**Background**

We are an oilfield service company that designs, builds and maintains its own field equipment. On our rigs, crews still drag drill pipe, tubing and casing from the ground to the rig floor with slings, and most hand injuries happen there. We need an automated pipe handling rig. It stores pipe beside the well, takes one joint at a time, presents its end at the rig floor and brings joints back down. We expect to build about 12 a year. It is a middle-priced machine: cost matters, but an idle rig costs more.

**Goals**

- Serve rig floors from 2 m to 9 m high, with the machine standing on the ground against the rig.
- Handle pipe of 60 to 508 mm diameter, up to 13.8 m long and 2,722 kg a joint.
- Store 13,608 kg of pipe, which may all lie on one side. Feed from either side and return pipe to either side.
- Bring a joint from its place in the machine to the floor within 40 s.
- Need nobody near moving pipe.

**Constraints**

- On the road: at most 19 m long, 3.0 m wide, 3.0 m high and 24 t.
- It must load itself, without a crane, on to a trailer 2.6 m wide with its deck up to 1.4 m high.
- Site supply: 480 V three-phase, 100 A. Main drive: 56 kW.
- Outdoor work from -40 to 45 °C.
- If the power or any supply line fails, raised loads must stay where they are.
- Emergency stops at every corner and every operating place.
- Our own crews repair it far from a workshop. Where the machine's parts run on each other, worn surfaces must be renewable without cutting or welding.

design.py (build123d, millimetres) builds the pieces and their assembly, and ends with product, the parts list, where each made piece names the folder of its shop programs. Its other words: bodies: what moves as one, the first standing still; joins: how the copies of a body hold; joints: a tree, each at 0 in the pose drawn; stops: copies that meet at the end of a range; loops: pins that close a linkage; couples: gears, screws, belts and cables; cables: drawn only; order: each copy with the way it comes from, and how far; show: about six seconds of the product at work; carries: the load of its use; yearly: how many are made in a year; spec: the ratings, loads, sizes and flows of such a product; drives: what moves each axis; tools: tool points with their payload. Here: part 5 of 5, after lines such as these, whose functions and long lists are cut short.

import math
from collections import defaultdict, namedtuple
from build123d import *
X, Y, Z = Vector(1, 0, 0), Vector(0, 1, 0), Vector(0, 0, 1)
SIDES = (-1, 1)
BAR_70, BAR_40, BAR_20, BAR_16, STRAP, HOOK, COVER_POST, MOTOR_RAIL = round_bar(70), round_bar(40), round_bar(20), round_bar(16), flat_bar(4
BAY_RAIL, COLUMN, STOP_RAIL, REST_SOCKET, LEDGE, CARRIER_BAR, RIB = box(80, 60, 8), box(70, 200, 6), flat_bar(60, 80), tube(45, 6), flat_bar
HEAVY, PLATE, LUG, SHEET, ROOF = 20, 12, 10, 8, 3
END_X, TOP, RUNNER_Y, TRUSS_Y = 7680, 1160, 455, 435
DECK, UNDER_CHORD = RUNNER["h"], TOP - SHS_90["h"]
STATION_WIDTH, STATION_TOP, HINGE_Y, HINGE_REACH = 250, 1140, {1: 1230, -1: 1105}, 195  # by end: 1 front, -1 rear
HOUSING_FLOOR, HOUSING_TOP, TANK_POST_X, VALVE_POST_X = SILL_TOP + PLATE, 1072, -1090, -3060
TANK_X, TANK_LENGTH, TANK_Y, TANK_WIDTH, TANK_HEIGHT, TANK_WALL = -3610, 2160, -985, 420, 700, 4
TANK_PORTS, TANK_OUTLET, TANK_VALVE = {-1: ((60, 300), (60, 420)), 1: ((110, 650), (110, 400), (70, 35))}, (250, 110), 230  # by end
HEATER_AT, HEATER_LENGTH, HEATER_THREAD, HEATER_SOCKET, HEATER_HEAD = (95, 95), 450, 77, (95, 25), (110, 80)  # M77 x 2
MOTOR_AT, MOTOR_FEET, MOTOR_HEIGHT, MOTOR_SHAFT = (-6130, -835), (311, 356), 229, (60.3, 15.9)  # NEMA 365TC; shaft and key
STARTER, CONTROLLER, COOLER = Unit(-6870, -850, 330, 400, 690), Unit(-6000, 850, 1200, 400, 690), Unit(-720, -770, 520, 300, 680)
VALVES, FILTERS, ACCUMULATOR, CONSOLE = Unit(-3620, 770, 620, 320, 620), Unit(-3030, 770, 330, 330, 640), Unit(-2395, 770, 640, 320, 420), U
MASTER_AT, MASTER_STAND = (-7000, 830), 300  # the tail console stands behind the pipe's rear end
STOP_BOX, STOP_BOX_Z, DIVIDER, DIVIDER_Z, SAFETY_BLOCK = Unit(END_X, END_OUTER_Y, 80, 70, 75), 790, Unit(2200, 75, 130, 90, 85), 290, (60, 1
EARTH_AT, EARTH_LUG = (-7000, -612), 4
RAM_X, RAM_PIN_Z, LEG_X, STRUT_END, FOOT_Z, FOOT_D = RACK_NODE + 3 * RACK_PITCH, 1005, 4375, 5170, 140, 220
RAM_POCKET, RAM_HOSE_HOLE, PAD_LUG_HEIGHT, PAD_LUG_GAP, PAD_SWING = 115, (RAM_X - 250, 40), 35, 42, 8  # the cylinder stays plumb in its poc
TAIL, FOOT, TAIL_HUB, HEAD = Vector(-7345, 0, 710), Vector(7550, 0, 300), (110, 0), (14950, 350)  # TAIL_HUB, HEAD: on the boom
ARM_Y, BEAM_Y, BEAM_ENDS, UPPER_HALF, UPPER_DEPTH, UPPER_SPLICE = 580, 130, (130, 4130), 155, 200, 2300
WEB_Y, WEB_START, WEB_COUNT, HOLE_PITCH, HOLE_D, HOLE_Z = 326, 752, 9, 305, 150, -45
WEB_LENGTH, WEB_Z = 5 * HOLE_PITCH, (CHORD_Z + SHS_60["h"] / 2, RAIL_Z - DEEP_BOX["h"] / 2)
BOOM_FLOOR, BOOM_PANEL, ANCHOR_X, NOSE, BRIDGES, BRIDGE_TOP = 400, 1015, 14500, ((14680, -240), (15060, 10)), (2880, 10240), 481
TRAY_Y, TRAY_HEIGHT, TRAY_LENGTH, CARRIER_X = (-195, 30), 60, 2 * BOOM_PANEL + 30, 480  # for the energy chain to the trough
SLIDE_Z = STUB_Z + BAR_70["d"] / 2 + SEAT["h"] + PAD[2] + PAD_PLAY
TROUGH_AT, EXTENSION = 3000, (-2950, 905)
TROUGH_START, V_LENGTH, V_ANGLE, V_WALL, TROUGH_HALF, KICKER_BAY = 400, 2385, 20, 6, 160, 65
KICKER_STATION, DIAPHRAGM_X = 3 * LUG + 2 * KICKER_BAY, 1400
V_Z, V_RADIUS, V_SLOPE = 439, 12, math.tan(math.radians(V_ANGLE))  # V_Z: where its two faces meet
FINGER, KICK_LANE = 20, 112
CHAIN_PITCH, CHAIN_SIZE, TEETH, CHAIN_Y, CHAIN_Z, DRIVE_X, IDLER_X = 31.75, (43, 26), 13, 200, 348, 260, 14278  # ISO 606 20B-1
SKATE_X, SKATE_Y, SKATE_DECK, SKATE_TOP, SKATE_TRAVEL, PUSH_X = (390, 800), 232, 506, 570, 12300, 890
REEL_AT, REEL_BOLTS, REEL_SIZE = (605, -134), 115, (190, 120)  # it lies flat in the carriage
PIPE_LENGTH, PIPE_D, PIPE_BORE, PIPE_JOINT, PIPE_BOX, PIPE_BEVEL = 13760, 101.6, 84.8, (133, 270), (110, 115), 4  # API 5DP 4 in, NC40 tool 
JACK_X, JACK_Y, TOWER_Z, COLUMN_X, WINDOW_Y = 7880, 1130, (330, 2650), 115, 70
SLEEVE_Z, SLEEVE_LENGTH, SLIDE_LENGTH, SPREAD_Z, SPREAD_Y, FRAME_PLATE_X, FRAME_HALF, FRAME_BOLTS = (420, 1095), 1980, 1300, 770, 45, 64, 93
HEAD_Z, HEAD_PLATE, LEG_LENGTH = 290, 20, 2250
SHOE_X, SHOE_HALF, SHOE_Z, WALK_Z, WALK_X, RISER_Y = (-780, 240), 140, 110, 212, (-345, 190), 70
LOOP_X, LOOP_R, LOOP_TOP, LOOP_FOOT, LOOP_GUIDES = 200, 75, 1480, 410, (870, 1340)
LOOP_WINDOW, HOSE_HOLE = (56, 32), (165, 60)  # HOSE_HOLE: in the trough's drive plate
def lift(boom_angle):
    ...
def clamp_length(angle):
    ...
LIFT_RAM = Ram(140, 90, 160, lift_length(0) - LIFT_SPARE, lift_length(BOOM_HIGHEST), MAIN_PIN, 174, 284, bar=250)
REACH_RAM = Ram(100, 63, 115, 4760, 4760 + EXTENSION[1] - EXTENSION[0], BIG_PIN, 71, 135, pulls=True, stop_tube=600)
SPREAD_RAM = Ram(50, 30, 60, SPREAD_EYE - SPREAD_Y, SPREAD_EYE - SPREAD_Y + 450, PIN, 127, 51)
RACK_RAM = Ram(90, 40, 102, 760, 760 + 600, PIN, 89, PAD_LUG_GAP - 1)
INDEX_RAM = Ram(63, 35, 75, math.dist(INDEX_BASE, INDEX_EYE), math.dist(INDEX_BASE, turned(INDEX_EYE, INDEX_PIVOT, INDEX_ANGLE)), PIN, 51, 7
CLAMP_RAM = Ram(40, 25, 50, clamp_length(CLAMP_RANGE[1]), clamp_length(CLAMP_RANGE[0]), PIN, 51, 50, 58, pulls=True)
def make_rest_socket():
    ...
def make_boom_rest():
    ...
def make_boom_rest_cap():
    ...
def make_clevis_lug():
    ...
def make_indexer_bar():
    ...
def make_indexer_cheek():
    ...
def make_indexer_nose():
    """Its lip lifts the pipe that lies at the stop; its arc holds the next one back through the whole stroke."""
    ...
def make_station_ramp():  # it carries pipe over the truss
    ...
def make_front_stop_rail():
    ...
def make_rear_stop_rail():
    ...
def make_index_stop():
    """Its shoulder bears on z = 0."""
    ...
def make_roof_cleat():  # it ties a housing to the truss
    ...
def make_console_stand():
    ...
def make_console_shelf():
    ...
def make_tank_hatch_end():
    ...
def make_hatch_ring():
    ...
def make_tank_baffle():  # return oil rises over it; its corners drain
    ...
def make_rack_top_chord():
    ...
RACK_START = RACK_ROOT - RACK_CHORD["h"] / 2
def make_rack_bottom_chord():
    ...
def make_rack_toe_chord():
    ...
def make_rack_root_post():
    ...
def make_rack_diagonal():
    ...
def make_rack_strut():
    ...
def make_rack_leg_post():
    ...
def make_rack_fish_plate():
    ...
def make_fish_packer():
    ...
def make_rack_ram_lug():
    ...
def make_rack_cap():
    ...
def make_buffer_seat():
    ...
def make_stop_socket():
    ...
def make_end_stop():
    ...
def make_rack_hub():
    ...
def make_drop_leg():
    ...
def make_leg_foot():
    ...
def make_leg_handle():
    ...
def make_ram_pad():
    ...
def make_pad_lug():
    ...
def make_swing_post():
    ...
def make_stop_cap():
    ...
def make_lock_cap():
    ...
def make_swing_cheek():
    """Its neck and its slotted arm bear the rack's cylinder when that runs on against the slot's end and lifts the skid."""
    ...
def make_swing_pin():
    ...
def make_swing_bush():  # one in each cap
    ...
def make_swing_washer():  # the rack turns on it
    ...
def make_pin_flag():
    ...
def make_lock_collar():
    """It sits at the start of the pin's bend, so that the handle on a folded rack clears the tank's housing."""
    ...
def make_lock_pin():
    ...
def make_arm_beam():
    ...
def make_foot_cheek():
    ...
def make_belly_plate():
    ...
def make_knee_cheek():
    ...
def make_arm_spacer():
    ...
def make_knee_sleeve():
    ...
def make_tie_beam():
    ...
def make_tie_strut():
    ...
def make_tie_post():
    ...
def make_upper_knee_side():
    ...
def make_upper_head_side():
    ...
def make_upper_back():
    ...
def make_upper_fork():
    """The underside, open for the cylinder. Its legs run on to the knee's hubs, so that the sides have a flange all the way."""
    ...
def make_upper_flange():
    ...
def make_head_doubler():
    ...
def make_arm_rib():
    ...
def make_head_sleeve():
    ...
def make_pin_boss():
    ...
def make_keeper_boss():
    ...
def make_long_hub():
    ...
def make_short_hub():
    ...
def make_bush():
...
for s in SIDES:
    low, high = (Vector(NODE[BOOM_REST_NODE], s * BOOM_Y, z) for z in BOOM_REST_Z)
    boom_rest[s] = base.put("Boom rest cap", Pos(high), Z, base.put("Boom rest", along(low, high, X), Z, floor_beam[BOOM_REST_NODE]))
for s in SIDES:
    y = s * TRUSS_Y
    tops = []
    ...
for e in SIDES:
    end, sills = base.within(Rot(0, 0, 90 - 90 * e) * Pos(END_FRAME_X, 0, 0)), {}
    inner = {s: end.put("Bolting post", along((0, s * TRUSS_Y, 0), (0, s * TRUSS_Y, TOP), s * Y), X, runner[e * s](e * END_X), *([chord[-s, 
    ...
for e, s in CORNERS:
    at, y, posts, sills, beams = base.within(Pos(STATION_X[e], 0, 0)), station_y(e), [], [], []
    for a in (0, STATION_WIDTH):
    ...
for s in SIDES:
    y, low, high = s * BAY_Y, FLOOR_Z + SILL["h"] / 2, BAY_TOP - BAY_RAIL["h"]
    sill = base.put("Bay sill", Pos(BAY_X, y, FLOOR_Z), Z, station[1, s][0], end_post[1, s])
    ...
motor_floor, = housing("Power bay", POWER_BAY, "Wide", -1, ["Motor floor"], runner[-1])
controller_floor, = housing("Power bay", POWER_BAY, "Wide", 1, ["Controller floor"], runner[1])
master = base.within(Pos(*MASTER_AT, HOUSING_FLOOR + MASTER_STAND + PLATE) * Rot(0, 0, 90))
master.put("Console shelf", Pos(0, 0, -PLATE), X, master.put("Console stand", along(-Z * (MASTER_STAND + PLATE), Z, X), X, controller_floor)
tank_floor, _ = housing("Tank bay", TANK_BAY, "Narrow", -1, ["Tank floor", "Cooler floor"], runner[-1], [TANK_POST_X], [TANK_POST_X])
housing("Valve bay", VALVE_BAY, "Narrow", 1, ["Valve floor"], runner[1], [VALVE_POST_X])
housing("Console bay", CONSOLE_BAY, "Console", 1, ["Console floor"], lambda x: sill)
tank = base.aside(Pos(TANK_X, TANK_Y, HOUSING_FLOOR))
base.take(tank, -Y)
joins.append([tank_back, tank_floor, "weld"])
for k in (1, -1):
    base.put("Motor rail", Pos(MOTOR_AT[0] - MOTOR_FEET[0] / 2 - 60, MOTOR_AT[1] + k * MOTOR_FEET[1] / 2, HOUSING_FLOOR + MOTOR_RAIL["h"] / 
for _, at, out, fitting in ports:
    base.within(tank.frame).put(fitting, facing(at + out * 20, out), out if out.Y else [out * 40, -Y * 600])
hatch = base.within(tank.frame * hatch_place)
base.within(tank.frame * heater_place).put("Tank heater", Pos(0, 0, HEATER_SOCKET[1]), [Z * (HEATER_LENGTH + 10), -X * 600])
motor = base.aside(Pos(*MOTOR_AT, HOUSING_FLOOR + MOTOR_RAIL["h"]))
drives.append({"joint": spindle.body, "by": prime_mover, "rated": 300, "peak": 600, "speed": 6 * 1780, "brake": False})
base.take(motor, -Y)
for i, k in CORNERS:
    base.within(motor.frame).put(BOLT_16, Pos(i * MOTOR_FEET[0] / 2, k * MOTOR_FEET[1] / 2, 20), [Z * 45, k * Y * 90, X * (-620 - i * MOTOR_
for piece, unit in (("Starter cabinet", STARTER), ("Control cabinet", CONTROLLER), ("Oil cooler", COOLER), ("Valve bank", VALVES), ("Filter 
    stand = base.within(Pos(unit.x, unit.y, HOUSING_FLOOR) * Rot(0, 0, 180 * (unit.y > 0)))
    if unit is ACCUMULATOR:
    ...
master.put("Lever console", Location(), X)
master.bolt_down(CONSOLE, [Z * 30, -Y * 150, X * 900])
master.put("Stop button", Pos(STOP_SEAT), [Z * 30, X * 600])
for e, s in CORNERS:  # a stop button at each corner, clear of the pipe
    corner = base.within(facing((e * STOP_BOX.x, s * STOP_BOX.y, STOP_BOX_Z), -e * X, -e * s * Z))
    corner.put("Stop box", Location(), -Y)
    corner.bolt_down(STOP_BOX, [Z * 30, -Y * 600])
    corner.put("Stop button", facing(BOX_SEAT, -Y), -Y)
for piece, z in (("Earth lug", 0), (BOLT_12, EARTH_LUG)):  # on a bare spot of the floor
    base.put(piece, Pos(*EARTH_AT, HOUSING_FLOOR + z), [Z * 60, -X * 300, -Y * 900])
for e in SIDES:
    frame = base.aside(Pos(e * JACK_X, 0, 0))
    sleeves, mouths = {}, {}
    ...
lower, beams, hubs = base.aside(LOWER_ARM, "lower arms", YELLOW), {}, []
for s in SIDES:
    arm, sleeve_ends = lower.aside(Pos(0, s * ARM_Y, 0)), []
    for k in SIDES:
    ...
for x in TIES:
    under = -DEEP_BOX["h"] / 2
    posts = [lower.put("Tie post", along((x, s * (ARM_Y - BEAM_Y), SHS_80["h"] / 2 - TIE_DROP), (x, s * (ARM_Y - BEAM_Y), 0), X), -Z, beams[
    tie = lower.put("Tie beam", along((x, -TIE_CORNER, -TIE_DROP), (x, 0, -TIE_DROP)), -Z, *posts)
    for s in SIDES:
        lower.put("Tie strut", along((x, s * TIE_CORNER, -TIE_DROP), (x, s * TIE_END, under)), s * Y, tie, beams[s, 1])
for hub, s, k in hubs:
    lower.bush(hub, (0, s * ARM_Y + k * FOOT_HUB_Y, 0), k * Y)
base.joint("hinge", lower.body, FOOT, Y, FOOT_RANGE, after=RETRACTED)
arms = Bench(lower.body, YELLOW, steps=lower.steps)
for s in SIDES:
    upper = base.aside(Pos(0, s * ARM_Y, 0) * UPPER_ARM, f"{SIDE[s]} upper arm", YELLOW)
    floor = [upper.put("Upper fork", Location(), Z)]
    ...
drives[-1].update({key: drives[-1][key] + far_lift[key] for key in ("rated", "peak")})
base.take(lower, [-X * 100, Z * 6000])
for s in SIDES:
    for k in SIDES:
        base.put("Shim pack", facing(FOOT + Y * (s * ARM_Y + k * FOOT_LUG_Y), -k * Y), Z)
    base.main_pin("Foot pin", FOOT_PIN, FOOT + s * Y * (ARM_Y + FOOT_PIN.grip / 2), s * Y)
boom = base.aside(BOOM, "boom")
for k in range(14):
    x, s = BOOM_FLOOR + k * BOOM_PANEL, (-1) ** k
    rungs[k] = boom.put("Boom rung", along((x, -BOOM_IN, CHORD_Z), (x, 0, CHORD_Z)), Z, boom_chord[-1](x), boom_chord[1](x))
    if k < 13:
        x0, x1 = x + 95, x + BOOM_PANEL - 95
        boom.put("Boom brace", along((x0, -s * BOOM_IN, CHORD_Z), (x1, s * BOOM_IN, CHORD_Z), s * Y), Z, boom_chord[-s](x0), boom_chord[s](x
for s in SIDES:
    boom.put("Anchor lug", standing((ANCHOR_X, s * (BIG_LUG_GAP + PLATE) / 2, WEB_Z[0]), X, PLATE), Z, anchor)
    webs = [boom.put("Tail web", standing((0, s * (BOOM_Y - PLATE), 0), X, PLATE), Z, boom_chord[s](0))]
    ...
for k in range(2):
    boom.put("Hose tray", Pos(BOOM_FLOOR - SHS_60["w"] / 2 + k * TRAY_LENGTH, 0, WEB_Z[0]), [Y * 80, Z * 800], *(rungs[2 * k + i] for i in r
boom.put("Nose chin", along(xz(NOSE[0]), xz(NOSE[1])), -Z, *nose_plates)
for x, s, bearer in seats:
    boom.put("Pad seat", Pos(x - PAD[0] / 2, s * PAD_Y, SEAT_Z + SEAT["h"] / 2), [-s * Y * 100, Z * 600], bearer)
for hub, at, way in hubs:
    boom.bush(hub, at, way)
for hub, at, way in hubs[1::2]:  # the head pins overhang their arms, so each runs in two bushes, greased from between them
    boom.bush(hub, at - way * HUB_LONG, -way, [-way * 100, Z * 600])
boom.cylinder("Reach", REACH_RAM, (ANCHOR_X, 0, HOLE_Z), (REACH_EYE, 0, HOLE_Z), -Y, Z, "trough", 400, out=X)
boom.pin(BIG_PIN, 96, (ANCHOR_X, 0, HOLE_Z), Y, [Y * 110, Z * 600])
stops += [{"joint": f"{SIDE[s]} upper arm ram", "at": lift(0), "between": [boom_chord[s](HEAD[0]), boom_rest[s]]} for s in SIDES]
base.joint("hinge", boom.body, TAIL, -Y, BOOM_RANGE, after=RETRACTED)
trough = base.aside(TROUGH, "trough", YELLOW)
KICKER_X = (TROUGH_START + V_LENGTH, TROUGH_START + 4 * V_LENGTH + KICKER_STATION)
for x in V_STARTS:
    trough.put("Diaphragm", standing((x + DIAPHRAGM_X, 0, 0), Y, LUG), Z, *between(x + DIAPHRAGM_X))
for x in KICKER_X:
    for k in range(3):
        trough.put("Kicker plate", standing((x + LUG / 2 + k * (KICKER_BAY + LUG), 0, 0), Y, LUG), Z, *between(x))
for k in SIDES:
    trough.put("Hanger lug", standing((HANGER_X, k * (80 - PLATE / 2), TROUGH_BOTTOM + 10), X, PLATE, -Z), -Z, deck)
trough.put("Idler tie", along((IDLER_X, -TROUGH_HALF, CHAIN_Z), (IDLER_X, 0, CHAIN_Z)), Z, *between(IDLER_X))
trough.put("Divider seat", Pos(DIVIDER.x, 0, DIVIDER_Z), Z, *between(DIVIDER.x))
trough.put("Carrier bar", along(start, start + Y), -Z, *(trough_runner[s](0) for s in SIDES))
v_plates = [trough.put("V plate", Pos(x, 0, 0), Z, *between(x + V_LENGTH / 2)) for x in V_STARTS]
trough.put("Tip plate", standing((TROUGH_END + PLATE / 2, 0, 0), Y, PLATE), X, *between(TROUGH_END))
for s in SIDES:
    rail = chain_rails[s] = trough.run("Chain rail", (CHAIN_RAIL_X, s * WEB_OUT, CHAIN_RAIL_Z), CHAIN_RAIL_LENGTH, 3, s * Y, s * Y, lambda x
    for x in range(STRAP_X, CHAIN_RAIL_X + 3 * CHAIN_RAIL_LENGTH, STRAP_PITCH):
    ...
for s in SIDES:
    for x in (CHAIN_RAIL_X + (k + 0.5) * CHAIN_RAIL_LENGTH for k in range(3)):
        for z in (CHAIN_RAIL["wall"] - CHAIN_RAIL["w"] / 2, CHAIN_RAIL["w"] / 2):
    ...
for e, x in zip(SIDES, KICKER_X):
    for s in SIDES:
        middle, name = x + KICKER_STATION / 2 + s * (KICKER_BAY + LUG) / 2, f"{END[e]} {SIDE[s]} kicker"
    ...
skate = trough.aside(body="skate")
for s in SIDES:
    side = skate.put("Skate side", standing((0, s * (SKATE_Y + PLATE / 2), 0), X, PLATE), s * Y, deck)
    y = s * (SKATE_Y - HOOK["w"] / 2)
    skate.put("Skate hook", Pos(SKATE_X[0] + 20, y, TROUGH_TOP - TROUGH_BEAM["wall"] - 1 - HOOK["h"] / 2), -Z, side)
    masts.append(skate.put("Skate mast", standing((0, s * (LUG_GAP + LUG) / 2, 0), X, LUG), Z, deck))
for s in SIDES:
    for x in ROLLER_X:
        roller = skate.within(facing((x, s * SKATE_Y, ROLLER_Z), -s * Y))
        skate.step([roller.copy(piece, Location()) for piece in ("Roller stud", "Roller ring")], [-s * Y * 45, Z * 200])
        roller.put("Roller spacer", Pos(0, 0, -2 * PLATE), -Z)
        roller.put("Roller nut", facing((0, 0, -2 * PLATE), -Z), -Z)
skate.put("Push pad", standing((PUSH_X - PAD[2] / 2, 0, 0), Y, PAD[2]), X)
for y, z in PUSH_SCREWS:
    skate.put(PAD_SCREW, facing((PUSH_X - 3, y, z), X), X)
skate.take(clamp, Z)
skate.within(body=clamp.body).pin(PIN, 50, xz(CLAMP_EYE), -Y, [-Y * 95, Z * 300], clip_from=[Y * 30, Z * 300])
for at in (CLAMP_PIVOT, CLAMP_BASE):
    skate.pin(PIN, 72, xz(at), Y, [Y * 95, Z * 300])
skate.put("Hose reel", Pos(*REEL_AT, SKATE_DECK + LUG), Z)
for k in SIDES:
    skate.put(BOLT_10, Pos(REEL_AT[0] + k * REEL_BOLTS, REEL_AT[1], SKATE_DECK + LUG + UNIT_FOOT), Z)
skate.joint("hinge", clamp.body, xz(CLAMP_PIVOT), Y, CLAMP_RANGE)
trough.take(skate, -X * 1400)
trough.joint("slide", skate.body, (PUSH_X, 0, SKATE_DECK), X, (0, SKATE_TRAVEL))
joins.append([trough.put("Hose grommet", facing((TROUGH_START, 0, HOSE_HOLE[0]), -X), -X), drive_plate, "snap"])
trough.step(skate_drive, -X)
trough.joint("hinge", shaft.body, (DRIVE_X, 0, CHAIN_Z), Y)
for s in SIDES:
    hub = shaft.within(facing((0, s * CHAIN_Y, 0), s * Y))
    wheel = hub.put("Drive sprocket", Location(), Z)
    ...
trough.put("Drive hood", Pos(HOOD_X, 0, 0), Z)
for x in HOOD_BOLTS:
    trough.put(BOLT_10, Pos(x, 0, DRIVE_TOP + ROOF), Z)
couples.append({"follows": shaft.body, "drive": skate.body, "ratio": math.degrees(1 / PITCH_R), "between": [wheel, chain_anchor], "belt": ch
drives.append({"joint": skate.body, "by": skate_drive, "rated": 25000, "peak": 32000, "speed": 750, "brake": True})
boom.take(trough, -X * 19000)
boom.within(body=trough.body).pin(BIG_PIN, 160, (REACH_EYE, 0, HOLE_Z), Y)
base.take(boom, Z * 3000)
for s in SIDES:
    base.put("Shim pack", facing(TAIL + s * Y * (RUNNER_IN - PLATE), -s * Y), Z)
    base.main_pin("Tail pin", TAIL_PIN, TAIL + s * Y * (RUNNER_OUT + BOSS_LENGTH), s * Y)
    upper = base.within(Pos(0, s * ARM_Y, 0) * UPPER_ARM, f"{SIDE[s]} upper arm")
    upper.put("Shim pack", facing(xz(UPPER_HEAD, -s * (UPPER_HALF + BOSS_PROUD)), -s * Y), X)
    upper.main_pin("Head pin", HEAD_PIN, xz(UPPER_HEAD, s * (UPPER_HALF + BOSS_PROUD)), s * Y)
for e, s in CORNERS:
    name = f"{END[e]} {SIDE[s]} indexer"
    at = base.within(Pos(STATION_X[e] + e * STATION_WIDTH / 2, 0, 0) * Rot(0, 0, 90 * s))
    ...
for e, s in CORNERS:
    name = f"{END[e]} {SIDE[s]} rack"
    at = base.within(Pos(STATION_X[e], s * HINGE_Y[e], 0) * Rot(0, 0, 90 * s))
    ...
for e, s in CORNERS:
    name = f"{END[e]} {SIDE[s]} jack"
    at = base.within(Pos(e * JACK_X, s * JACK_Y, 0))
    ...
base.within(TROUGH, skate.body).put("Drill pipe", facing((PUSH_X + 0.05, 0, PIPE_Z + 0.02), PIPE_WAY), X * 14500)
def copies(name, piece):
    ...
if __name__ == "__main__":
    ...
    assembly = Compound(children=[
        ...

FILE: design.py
        *copies("Stop button", make_stop_button()),  # Stop button
        *copies("Earth lug", make_earth_lug()),  # Earth lug
        *copies("Frame sleeve", make_frame_sleeve()),  # Frame sleeve
        *copies("Frame plate", make_frame_plate()),  # Frame plate
        *copies("Frame mount", make_frame_mount()),  # Frame mount
        *copies("Sleeve collar", make_sleeve_collar()),  # Sleeve collar
        *copies("Sleeve liner", make_sleeve_liner()),  # Sleeve liner
        *copies("Liner peg", make_liner_peg()),  # Liner peg
        *copies("Bolt M24", make_bolt_m24()),  # Bolt M24
        *copies("Arm beam", make_arm_beam()),  # Arm beam
        *copies("Foot cheek", make_foot_cheek()),  # Foot cheek
        *copies("Belly plate", make_belly_plate()),  # Belly plate
        *copies("Knee cheek", make_knee_cheek()),  # Knee cheek
        *copies("Long hub", make_long_hub()),  # Long hub
        *copies("Pin boss", make_pin_boss()),  # Pin boss
        *copies("Keeper boss", make_keeper_boss()),  # Keeper boss
        *copies("Arm spacer", make_arm_spacer()),  # Arm spacer
        *copies("Knee sleeve", make_knee_sleeve()),  # Knee sleeve
        *copies("Tie post", make_tie_post()),  # Tie post
        *copies("Tie beam", make_tie_beam()),  # Tie beam
        *copies("Tie strut", make_tie_strut()),  # Tie strut
        *copies("Bush", make_bush()),  # Bush
        *copies("Upper fork", make_upper_fork()),  # Upper fork
        *copies("Upper flange", make_upper_flange()),  # Upper flange
        *copies("Upper knee side", make_upper_knee_side()),  # Upper knee side
        *copies("Upper head side", make_upper_head_side()),  # Upper head side
        *copies("Short hub", make_short_hub()),  # Short hub
        *copies("Head sleeve", make_head_sleeve()),  # Head sleeve
        *copies("Upper back", make_upper_back()),  # Upper back
        *copies("Lift barrel", make_lift_barrel()),  # Lift barrel
        *copies("Lift rod", make_lift_rod()),  # Lift rod
        *copies("Ram eye pin", make_ram_eye_pin()),  # Ram eye pin
        *copies("Keeper plate", make_keeper_plate()),  # Keeper plate
        *copies("Bolt M10, thread lock", make_bolt_m10()),  # Bolt M10, thread lock
        *copies("Knee pin", make_knee_pin()),  # Knee pin
        *copies("Grease nipple", make_grease_nipple()),  # Grease nipple
        *copies("Ram base pin", make_ram_base_pin()),  # Ram base pin
        *copies("Foot pin", make_foot_pin()),  # Foot pin
        *copies("Boom chord", make_boom_chord()),  # Boom chord
        *copies("Boom rung", make_boom_rung()),  # Boom rung
        *copies("Boom brace", make_boom_brace()),  # Boom brace

        *copies("Anchor beam", make_anchor_beam()),  # Anchor beam
        *copies("Anchor lug", make_anchor_lug()),  # Anchor lug
        *copies("Tail web", make_tail_web()),  # Tail web
        *copies("Boom web", make_boom_web()),  # Boom web
        *copies("Boom stub", make_boom_stub()),  # Boom stub
        *copies("Stub gusset", make_stub_gusset()),  # Stub gusset
        *copies("Boom rail", make_boom_rail()),  # Boom rail
        *copies("Tail plate", make_tail_plate()),  # Tail plate
        *copies("Nose plate", make_nose_plate()),  # Nose plate
        *copies("Head ear", make_head_ear()),  # Head ear
        *copies("Boom hub", make_long_hub()),  # Boom hub
        *copies("Hold down lip", make_hold_down_lip()),  # Hold down lip
        *copies("Bridge post", make_bridge_post()),  # Bridge post
        *copies("Bridge cap", make_bridge_cap()),  # Bridge cap
        *copies("Nose beam", make_nose_beam()),  # Nose beam
        *copies("Nose chin", make_nose_chin()),  # Nose chin
        *copies("Pad seat", make_pad_seat()),  # Pad seat
        *copies("Slide pad", make_slide_pad()),  # Slide pad
        *copies("Pad screw, thread lock", make_pad_screw()),  # Pad screw, thread lock
        *copies("Reach barrel", make_reach_barrel()),  # Reach barrel
        *copies("Reach rod", make_reach_rod()),  # Reach rod
        *copies("Pin 40x96", make_pin_40x96()),  # Pin 40x96
        *copies("Circlip 40", make_circlip_40()),  # Circlip 40
        *copies("Trough runner", make_trough_runner()),  # Trough runner
        *copies("Trough beam", make_trough_beam()),  # Trough beam
        *copies("Diaphragm", make_diaphragm()),  # Diaphragm
        *copies("Kicker plate", make_kicker_plate()),  # Kicker plate
        *copies("Hanger deck", make_hanger_deck()),  # Hanger deck
        *copies("Hanger lug", make_hanger_lug()),  # Hanger lug
        *copies("V plate", make_v_plate()),  # V plate
        *copies("Tip plate", make_tip_plate()),  # Tip plate
        *copies("Drive plate", make_drive_plate()),  # Drive plate
        *copies("Chain rail", make_chain_rail()),  # Chain rail
        *copies("Rail strap", make_rail_strap()),  # Rail strap
        *copies("Wear strip", make_wear_strip()),  # Wear strip
        *copies("Idler axle", make_idler_axle()),  # Idler axle
        *copies("Skate stop", make_skate_stop()),  # Skate stop
        *copies("Cover post", make_cover_post()),  # Cover post
        *copies("Kicker finger", make_kicker_finger()),  # Kicker finger
        *copies("Kicker hub", make_kicker_hub()),  # Kicker hub
        *copies("Kick barrel", make_kick_barrel()),  # Kick barrel
        *copies("Kick rod", make_kick_rod()),  # Kick rod
        *copies("Pin 25x50", make_pin_25x50()),  # Pin 25x50
        *copies("Circlip 25", make_circlip_25()),  # Circlip 25
        *copies("Pin 25x160", make_pin_25x160()),  # Pin 25x160
        *copies("Skate deck", make_skate_deck()),  # Skate deck
        *copies("Skate side", make_skate_side()),  # Skate side
        *copies("Skate hook", make_skate_hook()),  # Skate hook
        *copies("Skate mast", make_skate_mast()),  # Skate mast
        *copies("Push plate", make_push_plate()),  # Push plate
        *copies("Roller stud", make_roller_stud()),  # Roller stud
        *copies("Roller ring", make_roller_ring()),  # Roller ring
        *copies("Roller spacer", make_roller_spacer()),  # Roller spacer
        *copies("Roller nut", make_roller_nut()),  # Roller nut
        *copies("Push pad", make_push_pad()),  # Push pad
        *copies("Clamp arm", make_clamp_arm()),  # Clamp arm
        *copies("Clamp hub", make_clamp_hub()),  # Clamp hub
        *copies("Clamp barrel", make_clamp_barrel()),  # Clamp barrel
        *copies("Clamp rod", make_clamp_rod()),  # Clamp rod
        *copies("Pin 25x72", make_pin_25x72()),  # Pin 25x72
        *copies("Hose reel", make_hose_reel()),  # Hose reel
        *copies("Chain anchor", make_chain_anchor()),  # Chain anchor
        *copies("Anchor bolt, thread lock", make_anchor_bolt()),  # Anchor bolt, thread lock
        *copies("Hose grommet", make_hose_grommet()),  # Hose grommet
        *copies("Take up stud", make_take_up_stud()),  # Take up stud
        *copies("Nut M12", make_nut_m12()),  # Nut M12
        *copies("Skate drive", make_skate_drive()),  # Skate drive
        *copies("Drive shaft", make_drive_shaft()),  # Drive shaft
        *copies("Drive sprocket", make_drive_sprocket()),  # Drive sprocket
        *copies("Idler sprocket", make_idler_sprocket()),  # Idler sprocket
        *copies("Chain", make_chain()),  # Chain
        *copies("Idler cover", make_idler_cover()),  # Idler cover
        *copies("Drive hood", make_drive_hood()),  # Drive hood
        *copies("Pin 40x160", make_pin_40x160()),  # Pin 40x160
        *copies("Tail pin", make_tail_pin()),  # Tail pin
        *copies("Head pin", make_head_pin()),  # Head pin
        *copies("Indexer bar", make_indexer_bar()),  # Indexer bar
        *copies("Indexer cheek", make_indexer_cheek()),  # Indexer cheek
        *copies("Indexer nose", make_indexer_nose()),  # Indexer nose
        *copies("Index barrel", make_index_barrel()),  # Index barrel
        *copies("Index rod", make_index_rod()),  # Index rod
        *copies("Pin 25x100", make_pin_25x100()),  # Pin 25x100
        *copies("Rack top chord", make_rack_top_chord()),  # Rack top chord
        *copies("Rack bottom chord", make_rack_bottom_chord()),  # Rack bottom chord
        *copies("Rack root post", make_rack_root_post()),  # Rack root post
        *copies("Rack leg post", make_rack_leg_post()),  # Rack leg post
        *copies("Rack toe chord", make_rack_toe_chord()),  # Rack toe chord
        *copies("Rack diagonal", make_rack_diagonal()),  # Rack diagonal
        *copies("Rack strut", make_rack_strut()),  # Rack strut
        *copies("Rack fish plate", make_rack_fish_plate()),  # Rack fish plate
        *copies("Fish packer", make_fish_packer()),  # Fish packer
        *copies("Rack ram lug", make_rack_ram_lug()),  # Rack ram lug
        *copies("Rack hub", make_rack_hub()),  # Rack hub
        *copies("Buffer seat", make_buffer_seat()),  # Buffer seat
        *copies("Rack buffer", make_rack_buffer()),  # Rack buffer
        *copies("Rack cap", make_rack_cap()),  # Rack cap
        *copies("Stop socket", make_stop_socket()),  # Stop socket
        *copies("End stop", make_end_stop()),  # End stop
        *copies("Spring pin", make_spring_pin()),  # Spring pin
        *copies("Leg foot", make_leg_foot()),  # Leg foot
        *copies("Drop leg", make_drop_leg()),  # Drop leg
        *copies("Leg handle", make_leg_handle()),  # Leg handle
        *copies("Lock pin", make_lock_pin()),  # Lock pin
        *copies("Lock collar", make_lock_collar()),  # Lock collar
        *copies("Rack barrel", make_rack_barrel()),  # Rack barrel
        *copies("Rack rod", make_rack_rod()),  # Rack rod
        *copies("Pin 25x110", make_pin_25x110()),  # Pin 25x110
        *copies("Ram pad", make_ram_pad()),  # Ram pad
        *copies("Swing post", make_swing_post()),  # Swing post
        *copies("Stop cap", make_stop_cap()),  # Stop cap
        *copies("Lock cap", make_lock_cap()),  # Lock cap
        *copies("Swing cheek", make_swing_cheek()),  # Swing cheek
        *copies("Pin 25x120", make_pin_25x120()),  # Pin 25x120
        *copies("Swing pin", make_swing_pin()),  # Swing pin
        *copies("Pin flag", make_pin_flag()),  # Pin flag
        *copies("Swing peg", make_swing_peg()),  # Swing peg
        *copies("Swing bush", make_swing_bush()),  # Swing bush
        *copies("Swing washer", make_swing_washer()),  # Swing washer
        *copies("Tower column", make_tower_column()),  # Tower column
        *copies("Tower plate", make_tower_plate()),  # Tower plate
        *copies("Tower mount", make_tower_mount()),  # Tower mount
        *copies("Slide bar", make_slide_bar()),  # Slide bar
        *copies("Tower lug", make_clevis_lug()),  # Tower lug
        *copies("Loop shelf", make_loop_shelf()),  # Loop shelf
        *copies("Loop guide", make_loop_guide()),  # Loop guide
        *copies("Loop post", make_loop_post()),  # Loop post
        *copies("Energy chain", make_energy_chain()),  # Energy chain
        *copies("Energy chain end", make_energy_chain_end()),  # Energy chain end
        *copies("Column liner", make_column_liner()),  # Column liner
        *copies("Jack head", make_jack_head()),  # Jack head
        *copies("Jack leg", make_jack_leg()),  # Jack leg
        *copies("Jack lug", make_jack_lug()),  # Jack lug
        *copies("Shoe riser", make_shoe_riser()),  # Shoe riser
        *copies("Shoe slipper", make_shoe_slipper()),  # Shoe slipper
        *copies("Head grommet", make_head_grommet()),  # Head grommet
        *copies("Shoe sole", make_shoe_sole()),  # Shoe sole
        *copies("Shoe side", make_shoe_side()),  # Shoe side
        *copies("Shoe lug", make_shoe_lug()),  # Shoe lug
        *copies("Walk barrel", make_walk_barrel()),  # Walk barrel
        *copies("Walk rod", make_walk_rod()),  # Walk rod
        *copies("Jack barrel", make_jack_barrel()),  # Jack barrel
        *copies("Jack rod", make_jack_rod()),  # Jack rod
        *copies("Spread barrel", make_spread_barrel()),  # Spread barrel
        *copies("Spread rod", make_spread_rod()),  # Spread rod
        *copies("Pin 25x144", make_pin_25x144()),  # Pin 25x144
        *copies("Boom rest", make_boom_rest()),  # Boom rest
        *copies("Boom rest cap", make_boom_rest_cap()),  # Boom rest cap
        *copies("Frame ledge", make_frame_ledge()),  # Frame ledge
        *copies("Station ramp", make_station_ramp()),  # Station ramp
        *copies("Front stop rail", make_front_stop_rail()),  # Front stop rail
        *copies("Rear stop rail", make_rear_stop_rail()),  # Rear stop rail
        *copies("Index stop", make_index_stop()),  # Index stop
        *copies("Rest socket", make_rest_socket()),  # Rest socket
        *copies("Console stand", make_console_stand()),  # Console stand
        *copies("Console shelf", make_console_shelf()),  # Console shelf
        *copies("Tank baffle", make_tank_baffle()),  # Tank baffle
        *copies("Tank hatch end", make_tank_hatch_end()),  # Tank hatch end
        *copies("Hatch ring", make_hatch_ring()),  # Hatch ring
        *copies("Heater socket", make_heater_socket()),  # Heater socket
        *copies("Hose adaptor", make_hose_adaptor()),  # Hose adaptor
        *copies("Tank cover", make_tank_cover()),  # Tank cover
        *copies("Safety block", make_safety_block()),  # Safety block
        *copies("Stop box", make_stop_box()),  # Stop box
        *copies("Washer M24", make_washer_m24()),  # Washer M24
        *copies("Shim pack", make_shim_pack()),  # Shim pack
        *copies("Hose tray", make_hose_tray()),  # Hose tray
        *copies("Barrel saddle", make_barrel_saddle()),  # Barrel saddle
        *copies("Saddle cap", make_saddle_cap()),  # Saddle cap
        *copies("Pad bolt, thread lock", make_pad_bolt()),  # Pad bolt, thread lock
        *copies("Idler tie", make_idler_tie()),  # Idler tie
        *copies("Divider seat", make_divider_seat()),  # Divider seat
        *copies("Carrier bar", make_carrier_bar()),  # Carrier bar
        *copies("Flow divider", make_flow_divider()),  # Flow divider
        *copies("Small bush", make_small_bush()),  # Small bush
        *copies("Skate shovel", make_skate_shovel()),  # Skate shovel
        *copies("Linch pin", make_linch_pin()),  # Linch pin
        *copies("Linch ring", make_linch_ring()),  # Linch ring
        *copies("Pad lug", make_pad_lug()),  # Pad lug
        *copies("Pin 25x62", make_pin_25x62()),  # Pin 25x62
        *copies("Shoe pad", make_shoe_pad()),  # Shoe pad
        *copies("Shim 25", make_shim_25()),  # Shim 25
        *copies("Shim 40", make_shim_40()),  # Shim 40
        *copies("Arm rib", make_arm_rib()),  # Arm rib
        *copies("Head doubler", make_head_doubler()),  # Head doubler
        *copies("Roof cleat", make_roof_cleat()),  # Roof cleat
        *copies("Cover end", make_cover_end()),  # Cover end
        *copies("Rack grommet", make_rack_grommet()),  # Rack grommet
        *copies("Drill pipe", make_drill_pipe()),  # Drill pipe
    ])


# Hoses and cables but for the loops on the jacks. Their clips and end fittings are left out
# 480 V 3-phase 100 A: supply inlet -> isolator, fuses, contactor and soft starter in the starter cabinet -> motor, 86 A, by 4 x 25 mm2 with earth.
# The cooler's fan and the tank heater have fused feeders there, and the cabinet's earth bar is bonded to the skid.
# 24 V 20 A: supply in the starter cabinet -> control cabinet -> 2 A valve drivers -> solenoids of the valve bank (12 A at most), by a multicore cable.
# Inputs of the controller: stroke sensors of lift, reach, kickers, indexers and jacks, the skate's encoder and the pressure switch of the clamp's
# section (all through the valve bank's junction box), level switch (through the starter cabinet), levers, radio.
# Pipe is handled by radio only; both consoles work only jacks and racks, for setting up with the racks empty, and are dead while pipe is handled.
# Interlocks: kickers and indexers move only with the boom down, the trough in and the skate at the rear; skate, trough and boom only with these home;
# the boom rises with the clamp shut; under 2 degrees of the boom the trough is in, clear of the front jack frame; above that, trough and skate run
# together, once the boom stands at the floor's height, as the tip would otherwise swing into the rig.
# Six stop buttons (four corners, two consoles) and the radio stop open a two-channel safety relay, which drops the contactor and the valves' 24 V.
# Port reliefs hold the jacks to 90 bar and all other sections but the lift's to 207 bar.
# Oil, 250 bar at most, 140 L/min up to 207 bar: tank -> pump -> pressure filter -> valve bank -> cylinders and skate motor -> return filter -> cooler -> tank.
# The accumulator is charged through the check valve of its safety block and feeds the bank's pilot line; without 24 V the block dumps it to the return.
# The two lift cylinders share a section of the bank. The kickers of a side share one through a flow divider; each indexer has its own, and keeps
# step with its mate by the stroke sensors. The tank is filled through its quick coupling; the pump's case drain enters it under the oil.
# Holding valves on the barrels and the skate's spring brake shut when the pressure goes.

cables, valve_ports = [], []


def line(sizes, *legs, finish="#6e6f71 rubber"):
    """Lines that lie side by side. A leg is a bench, the way in which the row lies as it starts there, and points, each with the direction there."""
    for k, d in enumerate(sizes):
        through, offset = [], sum(sizes[:k]) + (d - sum(sizes)) / 2
        for bench, row, *run in legs:
            last = Vector(run[1]).normalized()
            for at, way in zip(run[::2], run[1::2]):
                way = Vector(way).normalized()
                row, last = row - (last + way) * row.dot(way) / (1 + last.dot(way)), way
                through.append([bench.body, bench.point(Vector(at) + row * offset), bench.way(way)])
        cables.append({"d": d, "finish": finish, "through": through})


def from_valves(sizes, way, y, run, *legs):
    """From the next ports of the valve bank, through the far truss, into a lane on the floor beams that leads the given way along x."""
    x = VALVE_BACK + 10 + sum(valve_ports) + max(sizes) / 2
    valve_ports.append(max(sizes))
    line(sizes, (base, Z, (x, VALVES.y - 60, OVER_SILL), -Y, (x - 220, 400, OVER_SILL), -Y, (x - 220 + way * 320, y, LOW), way * X, *run), *legs)


def into(ram, piece, k, row=X):
    """The last leg: to the holding valve on a barrel."""
    body = next(name for name, members in bodies.items() if f"{piece}-{k + 1}" in members)
    return base.within(places[piece][k], body), row, (ram_sizes(ram)[1] + 5 + 0.3 * ram.bore, 0, ram.tube / 2 + 0.15 * ram.bore), -Z


LOW, OVER_SILL, CORRIDOR = 204, HOUSING_FLOOR + 44, -616
VALVE_BACK, VALVE_FRONT, STARTER_SIDE, STARTER_BACK = VALVES.x - VALVES.length / 2, VALVES.x + VALVES.length / 2, STARTER.x + STARTER.length / 2, STARTER.y + STARTER.width / 2
PUMP_AT = Vector(MOTOR_AT[0] + PUMP_FACE, MOTOR_AT[1], HOUSING_FLOOR + MOTOR_RAIL["h"] + MOTOR_HEIGHT)
OUTLET, CASE_DRAIN, LEVEL, HEATER = (Vector(TANK_X, TANK_Y + y, HOUSING_FLOOR + z) for y, z in (TANK_OUTLET, *TANK_PORTS[-1], HEATER_AT))

# Cables: motor, 24 V and stop circuit, valves, level switch, heater, cooler, earth, consoles, stop buttons
line([32], (base, Z, (STARTER_SIDE, MOTOR_AT[1], 870), X, (MOTOR_AT[0] - 90, MOTOR_AT[1], 870), X))
line([16], (base, Z, (-6740, STARTER_BACK, OVER_SILL), Y, (-6700, -435, OVER_SILL), Y, (-6500, 435, OVER_SILL), Y, (-6500, CONTROLLER.y - CONTROLLER.width / 2, OVER_SILL), Y))
line([22], (base, Z, (CONTROLLER.x + CONTROLLER.length / 2, 770, 850), X, (-4850, -CORRIDOR, 850), X, (-4250, -CORRIDOR, 850), X, (VALVE_BACK, VALVES.y, 880), X))
for d, z, end in ((6, 840, LEVEL - X * 65), (12, 820, HEATER - X * (HEATER_SOCKET[1] + HEATER_HEAD[1]))):
    line([d], (base, Z, (STARTER_SIDE, -700, z), X, (-6400, CORRIDOR, z), X, (-4220, CORRIDOR, z), X, (-4000, end.Y, (z + end.Z) / 2), (1, -1, -1), end, X))
line([12], (base, Z, (-6780, STARTER_BACK, OVER_SILL), Y, (-6720, -505, 300), X - Z, (-6500, -505, DECK + 7), X, (-1150, -505, DECK + 7), X, (-850, -505, 370), X + Z, (COOLER.x, COOLER.y + COOLER.width / 2, 420), -Y))
line([10], (base, Z, (EARTH_AT[0] + 40, EARTH_AT[1], HOUSING_FLOOR + 5.5), X, (-6880, -595, OVER_SILL), X + Z, (-6830, STARTER_BACK, 390), -Y))
line([14], (base, Z, (-6300, CONTROLLER.y - CONTROLLER.width / 2, OVER_SILL), -Y, (-6300, 435, OVER_SILL), -Y, (-6000, 365, DECK), X, (3500, 365, DECK), X, (3750, 455, 215), Y, (3750, 900, 260), Y, (3880, CONSOLE.y, 400), X, (CONSOLE.x - CONSOLE.length / 2, CONSOLE.y, 400), X))
line([6], (base, Z, (CONSOLE.x - CONSOLE.length / 2 + 3, CONSOLE.y, 400), X, (CONSOLE.x - STOP_SEAT[0], CONSOLE.y, HOUSING_FLOOR + CONSOLE.height - 20), Z))
CONTROLLER_SIDE, BOX_LID = CONTROLLER.x - CONTROLLER.length / 2, STOP_BOX.x - STOP_BOX.height
line([14], (base, Z, (CONTROLLER_SIDE, MASTER_AT[1], 700), -X, (MASTER_AT[0] + CONSOLE.width / 2, MASTER_AT[1], 700), -X))
line([6], (master, Z, (0, 3 - CONSOLE.width / 2, 86), Y, Vector(STOP_SEAT) - Z * 20, Z))
line([8], (base, Z, (CONTROLLER_SIDE, 950, 500), -X, (-7200, 950, 500), -X, (-7400, 920, 740), Z - X, (-BOX_LID, STOP_BOX.y, STOP_BOX_Z), -X))
line([8], (base, Z, (STARTER.x - STARTER.length / 2, -STOP_BOX.y, 920), -X, (-BOX_LID, -STOP_BOX.y, STOP_BOX_Z), -X))
line([8], (base, Z, (CONSOLE.x + CONSOLE.length / 2, CONSOLE.y, 400), X, (4800, CONSOLE.y, 380), X, (5200, 935, 150), X, (7300, 935, 150), X, (7520, 925, 500), Z, (BOX_LID, STOP_BOX.y, STOP_BOX_Z), X))
line([8], (base, Z, (END_X - 40, STOP_BOX.y - STOP_BOX.width / 2, STOP_BOX_Z), -Y, (END_X - 5, 600, 720), -Y, (END_X - 5, -600, 720), -Y, (END_X - 40, STOP_BOX.width / 2 - STOP_BOX.y, STOP_BOX_Z), -Y))

# Power unit: suction, case drain, pressure, accumulator (charge, dump, pilot line, solenoid), return, load sensing
line([64], (base, Z, OUTLET - X * TANK_VALVE, -X, (-4220, CORRIDOR, OUTLET.Z), -X, (-4650, CORRIDOR, OUTLET.Z), -X, PUMP_AT + X * 620, -X))
line([25], (base, Y, PUMP_AT + Vector(540, 0, 105), Z, (-4900, CORRIDOR, 900), X, (-4220, CORRIDOR, 900), X, CASE_DRAIN - X * 65, X))
line([38], (base, Z, PUMP_AT + Vector(420, 100, -50), Y, (-5150, -435, OVER_SILL), X + 2 * Y, (-4700, -200, LOW), X, (-3200, -200, LOW), X, (-2780, 400, OVER_SILL), Y, (FILTERS.x + 113, FILTERS.y - 113, 360), Y - X))
for d, z in ((38, 622), (45, 792)):
    line([d], (base, Z, (FILTERS.x - 160, FILTERS.y, z), -X, (VALVE_FRONT, VALVES.y, z), -X))
BLOCK_AT = Vector(ACCUMULATOR.x - OIL_PORT.X - SAFETY_BLOCK[0] / 2, ACCUMULATOR.y, HOUSING_FLOOR + OIL_PORT.Z)
for d, z in ((20, 25), (16, -25)):
    line([d], (base, Z, (FILTERS.x + 160, FILTERS.y, BLOCK_AT.Z + z), X, BLOCK_AT + Vector(-SAFETY_BLOCK[0] / 2, 0, z), X))
for d, y, z in ((10, 40, 0), (6, 0, 55)):
    line([d], (base, Y, BLOCK_AT + Vector(0, y, SAFETY_BLOCK[2] / 2 + z), Z, (-2900, VALVES.y + y, 975), -X, (-3250, VALVES.y + y, 975), -X, (VALVE_FRONT - 30, VALVES.y + y, HOUSING_FLOOR + VALVES.height), -Z))
line([45], (base, Z, (FILTERS.x + 150, FILTERS.y - 55, OVER_SILL), (3, -1, 0), (-2680, 400, OVER_SILL), -Y, (-2300, -200, LOW), X, (-1700, -200, LOW), X, (-1380, -435, OVER_SILL), -Y, (-1300, -740, 520), (0, -1, 2), (COOLER.x - COOLER.length / 2, -840, 760), X))
line([64], (base, Z, (COOLER.x - COOLER.length / 2, OUTLET.Y, OUTLET.Z), -X, OUTLET + X * (TANK_LENGTH + 80), -X))
from_valves([10], -1, -240, [(-4700, -240, LOW), -X, (-5050, -435, 400), -Y, PUMP_AT + Vector(480, 50, 140), -Y])

# Lift cylinders: along the front bay, round the arm's foot and up between its beams
for k, s in enumerate(SIDES):
    arm = lower.within(Pos(0, -s * ARM_Y, 0))
    from_valves([24, 20, 6], 1, s * 295, [(3500, s * 295, LOW), X, (3800, s * 540, LOW + 6), X + s * Y, (4100, s * 790, LOW), X, (6900, s * 790, LOW), X],
                (base, s * Y, (7420, s * ARM_Y, LOW), X, (FOOT.X, s * ARM_Y, FOOT.Z - 100), X, (FOOT.X + 100, s * ARM_Y, FOOT.Z), Z),
                (arm, -s * Y, (0, 0, 100), X, (600, 0, 100), X, (1400, 0, 100), X), into(LIFT_RAM, "Lift barrel", k, s * Y))

# Indexer and rack of each station; the rack's hoses run inside its bottom chord
for k, (e, s) in enumerate(CORNERS):
    at, out = base.within(Pos(STATION_X[e], 0, 0) * Rot(0, 0, 90 * s)), -s * e * Y
    rack = at.within(Pos(HINGE_Y[e], 0, 0), f"{END[e]} {SIDE[s]} rack tilt")
    from_valves([12, 12, 6], e, s * (320 if e > 0 else 200), [(STATION_X[e] - 100, s * 320, LOW), X] * (e > 0), (at, Z, X * 435 + out * 125 + Z * 250, X), into(INDEX_RAM, "Index barrel", k))
    from_valves([12, 12], e, s * (340 if e > 0 else 220), [(STATION_X[e] - 200, s * 340, LOW), X] * (e > 0),
                (at, Z, X * 435 + out * 64 + Z * 300, X, X * 800 + out * 64 + Z * 350, X, X * (HINGE_Y[e] - 60) + out * 130 + Z * 480, X),
                (rack, Y, (110, 0, 400), -Z, (RACK_START, 0, 302), X, (RAM_HOSE_HOLE[0] - 400, 0, 255), X, (RAM_HOSE_HOLE[0] - 55, 0, 255), X, (RAM_HOSE_HOLE[0], 0, 312), Z, (RAM_X - 112, 0, 700), Z, (RAM_X - 112, 0, 880), Z), into(RACK_RAM, "Rack barrel", k, -Y))

# Jacks: three pairs of hoses and the sensor's cable enter the cross frame; two of them roll on a loop in it to the tower
for k, (e, s) in enumerate(CORNERS):
    name = f"{END[e]} {SIDE[s]} jack"
    tower, leg = (base.within(Pos(e * JACK_X, s * JACK_Y, 0), body) for body in (f"{name} spread", name))
    for pair, d in enumerate((14, 12, 12)):
        lane, bay, z, x = s * (268 - 16 * pair), s * (815 + 16 * pair), 610 + 28 * pair, e * JACK_X + 48
        front = [(3500, lane, LOW), X, (3840 + 20 * pair, s * 540, LOW), X + s * Y, (4200, bay, LOW), X, (7000, bay, LOW), X, (7450, bay, z), X]
        rear = [(-6950, lane, LOW), -X, (-7167, s * 455, 215 + 28 * pair), s * Y, (-7167, s * 590, 215 + 28 * pair), s * Y, (-7450, bay, z), -X]
        run = [*(front if e > 0 else rear), (e * 7740, s * 800, z), e * X, (x, s * 640, z), -s * Y]
        loop = base, Z, (x, s * 550, z), -s * Y, (x, s * (z - 220), SPREAD_Z), Z, (x, s * 550, 2 * SPREAD_Z - z), s * Y
        from_valves([d, d] + [5] * (pair == 0), e, lane, run, *[
            [loop, (tower, -Z, (40, -s * 130, 930), s * Y), (tower, X, (40, -s * 62, 1050), Z, (60, -s * 58, 1300), Z, (60, -s * 58, 2300), Z, (14, -s * 55, 2490), Z)],
            [loop, (tower, -Z, (48, -s * 215, 902), s * Y, (110, -s * 165, 895), X, (LOOP_X, -s * 178, 780), -Z), (tower, X, (LOOP_X, -s * 178, 400), -Z, (LOOP_X, -s * 126, 348), s * Y, (LOOP_X, -s * LOOP_R, LOOP_FOOT), Z)],
            [(base, Z, (e * JACK_X, s * 200, z), -s * Y), into(SPREAD_RAM, "Spread barrel", k)],
        ][pair])
    # The shoe's two hoses, in the energy chain
    line([12, 12], (tower, X, (LOOP_X, -s * LOOP_R, LOOP_FOOT), Z, (LOOP_X, -s * LOOP_R, LOOP_TOP), Z, (LOOP_X, 0, LOOP_TOP + LOOP_R), s * Y, (LOOP_X, s * LOOP_R, LOOP_TOP), -Z), (leg, X, (LOOP_X, s * LOOP_R, HEAD_Z), -Z))
    line([12, 12], (leg, X, (LOOP_X, s * LOOP_R, HEAD_Z), -Z, (150, s * 50, 240), -X), (leg, s * Y, (-100, 0, WALK_Z + 37), -X, (WALK_X[0] + 70, 0, WALK_Z + 37), -X))

def up_the_boom(sizes, y, run, *legs):
    """Round the boom's tail, and along its rungs."""
    from_valves(sizes, -1, y, [(-7000, y, LOW), -X], (base, Y, (-7350, y, LOW), -X, (-7600, y, 450), Z), (boom, Y, (100, y, -60), X, (600, y, ON_RUNGS), X, *run), *legs)


def to_trough(sizes, y, *legs):
    """Through the energy chain that rolls in the tray as the trough slides. The hoses are SAE 100R17, which bend to 100 in the largest size."""
    up_the_boom(sizes, y, [(ROLL_BEND, y, ON_RUNGS), X, (ROLL_BEND + ROLL_RADIUS, y, ON_RUNGS + ROLL_RADIUS), Z],
                (trough, Y, (ROLL_BEND - TROUGH_AT, y, ON_RUNGS + 2 * ROLL_RADIUS), -X, (450, y, ON_RUNGS + 2 * ROLL_RADIUS), -X), *legs)


ON_RUNGS, ROLL_BEND, ROLL_RADIUS = WEB_Z[0] + 17, 3900, 120
for y in (TRAY_Y[0] + 22, TRAY_Y[1] - 22):  # the energy chain is drawn as its two side bands
    line([26], (boom, Y, (ROLL_BEND + EXTENSION[0] / 2 - 100, y, ON_RUNGS), X, (ROLL_BEND, y, ON_RUNGS), X, (ROLL_BEND + ROLL_RADIUS, y, ON_RUNGS + ROLL_RADIUS), Z),
         (trough, Y, (ROLL_BEND - TROUGH_AT, y, ON_RUNGS + 2 * ROLL_RADIUS), -X, (CARRIER_X, y, SLIDE_Z - CARRIER_BAR["h"] - 13), -X), finish="#48484a rubber")
up_the_boom([32, 6, 28], 115, [(13900, 115, ON_RUNGS), X], (boom, Z, (14200, 150, HOLE_Z), X, (ANCHOR_X - 90, REACH_RAM.tube / 2, HOLE_Z), X - Y))
to_trough([24, 24, 6], -130, (trough, Y, (DRIVE_X - 165, 0, CHAIN_Z - 70), Z))
for k, s in enumerate(SIDES):  # kickers: to the flow divider, and from there to each cylinder with its sensor's lead
    y, z, (rear, front) = -s * 7, HOSE_HOLE[0], KICKER_X
    inlet, outlet = (Vector(DIVIDER.x + i * DIVIDER.length / 2, -s * DIVIDER.y, DIVIDER_Z - 50) for i in SIDES)
    ends = [((x + KICKER_STATION / 2 + s * (KICKER_BAY + LUG) / 2 - 10, -s * 50, KICK_LANE - 4), X - s * Y) for x in KICKER_X]
    to_trough([14, 14], -86 + 30 * k, (trough, Y, (270, -s * 20 - 20, 110), Z), (trough, Z, (TROUGH_START - 2 * PLATE, y, z), X, (DIVIDER.x - 370, y, z), X, inlet, X))
    line([12, 12, 5], (trough, Z, outlet - s * Y * 15, X, (rear - 150, 3 * y, KICK_LANE), X, *ends[0]))
    line([12, 12, 5], (trough, Z, outlet + s * Y * 15, X, (rear - 150, y, KICK_LANE), X, (rear + KICKER_STATION + 50, y, KICK_LANE), X, (rear + 700, y, z), X, (front - 600, y, z), X, (front - 150, y, KICK_LANE), X, *ends[1]))
    to_trough([5], -13 + 5 * k, (trough, Y, (290, 0, 110), Z), (trough, Z, (TROUGH_START - 2 * PLATE, 0, z + s * 16), X, (DIVIDER.x - 370, 0, z + s * 12), X, inlet + s * Y * 25, X))
# Clamp: up behind the drive plate to the end of the hose that the reel pays out, and from the reel's hub to the cylinder
to_trough([12, 12], -28, (trough, Y, (362, -60, 115), Z, (372, -70, 200), Z, (372, -70, 435), Z, (420, -75, 483), X))
line([8, 8], (trough, Y, (420, -75, 483), X), (skate, Y, (462, -85, 525), X + 2 * Z, (REEL_AT[0] - 88, REEL_AT[1] + 35, SKATE_DECK + 55), X))
line([8, 8], (skate, X, (*REEL_AT, SKATE_DECK + LUG + REEL_SIZE[1] + 4), Y - X, (510, -30, 647), Y - X), into(CLAMP_RAM, "Clamp barrel", 0))


def each(part, value, sides=SIDES):
    return {f"{END[e]} {SIDE[s]} {part}": value for e in SIDES for s in sides}


GRIP = round(clamp_length(36) - clamp_length(0), 1)  # on the 4 in pipe's tool joint
CATCH = 18  # the kickers' stroke that stops the 4 in pipe in the V
PAYLOAD = 2722
product = {
    "name": "Hydraulic catwalk, an automated pipe handling rig", "yearly": 12, "pieces": pieces, "bodies": dict(bodies), "joins": joins,
    "joints": joints, "stops": stops, "loops": loops, "couples": couples, "drives": drives, "cables": cables, "order": base.steps,
    "tools": [{"on": v_plates[3], "at": trough.point((PUSH_X + PIPE_LENGTH / 2, 0, V_Z)), "payload_kg": PAYLOAD}],
    "carries": [{"on": v_plates, "newtons": round(9.81 * PAYLOAD)}],
    "show": [
        {"move": {"clamp ram": GRIP, "trough": EXTENSION[0], **each("jack spread", 450)}, "seconds": 0.8},
        {"move": {"near upper arm ram": lift(0), **each("jack", 105), **each("rack foot", 185)}, "seconds": 1.2},
        {"move": {**each("indexer ram", int(INDEX_RAM.open - INDEX_RAM.closed), [-1]), **each("kicker ram", CATCH, [-1]), "clamp ram": 0}, "seconds": 0.4},
        {"move": {**each("indexer ram", 0, [-1]), **each("kicker ram", 0, [-1]), "clamp ram": GRIP}, "seconds": 0.4},
        {"move": {"near upper arm ram": lift(28)}, "seconds": 1.6},
        {"move": {"trough": EXTENSION[1]}, "seconds": 0.8},
        {"move": {"skate": 3000, "clamp ram": 0}, "seconds": 0.9},
    ],
    "spec": {"grams": 1000 * (18144 + 2750 + 300), "volts": 480, "watts": 56000, "use": "outdoor", "celsius": [-40, 45], "hot": {"Tank heater-1": 90},
             "flows": [{"of": "oil", "bar": 0.1, "in": listed(OUTLET + X * (TANK_LENGTH + 70)), "out": listed(OUTLET - X * (TANK_VALVE - 10)), "bore": 48}]},
}
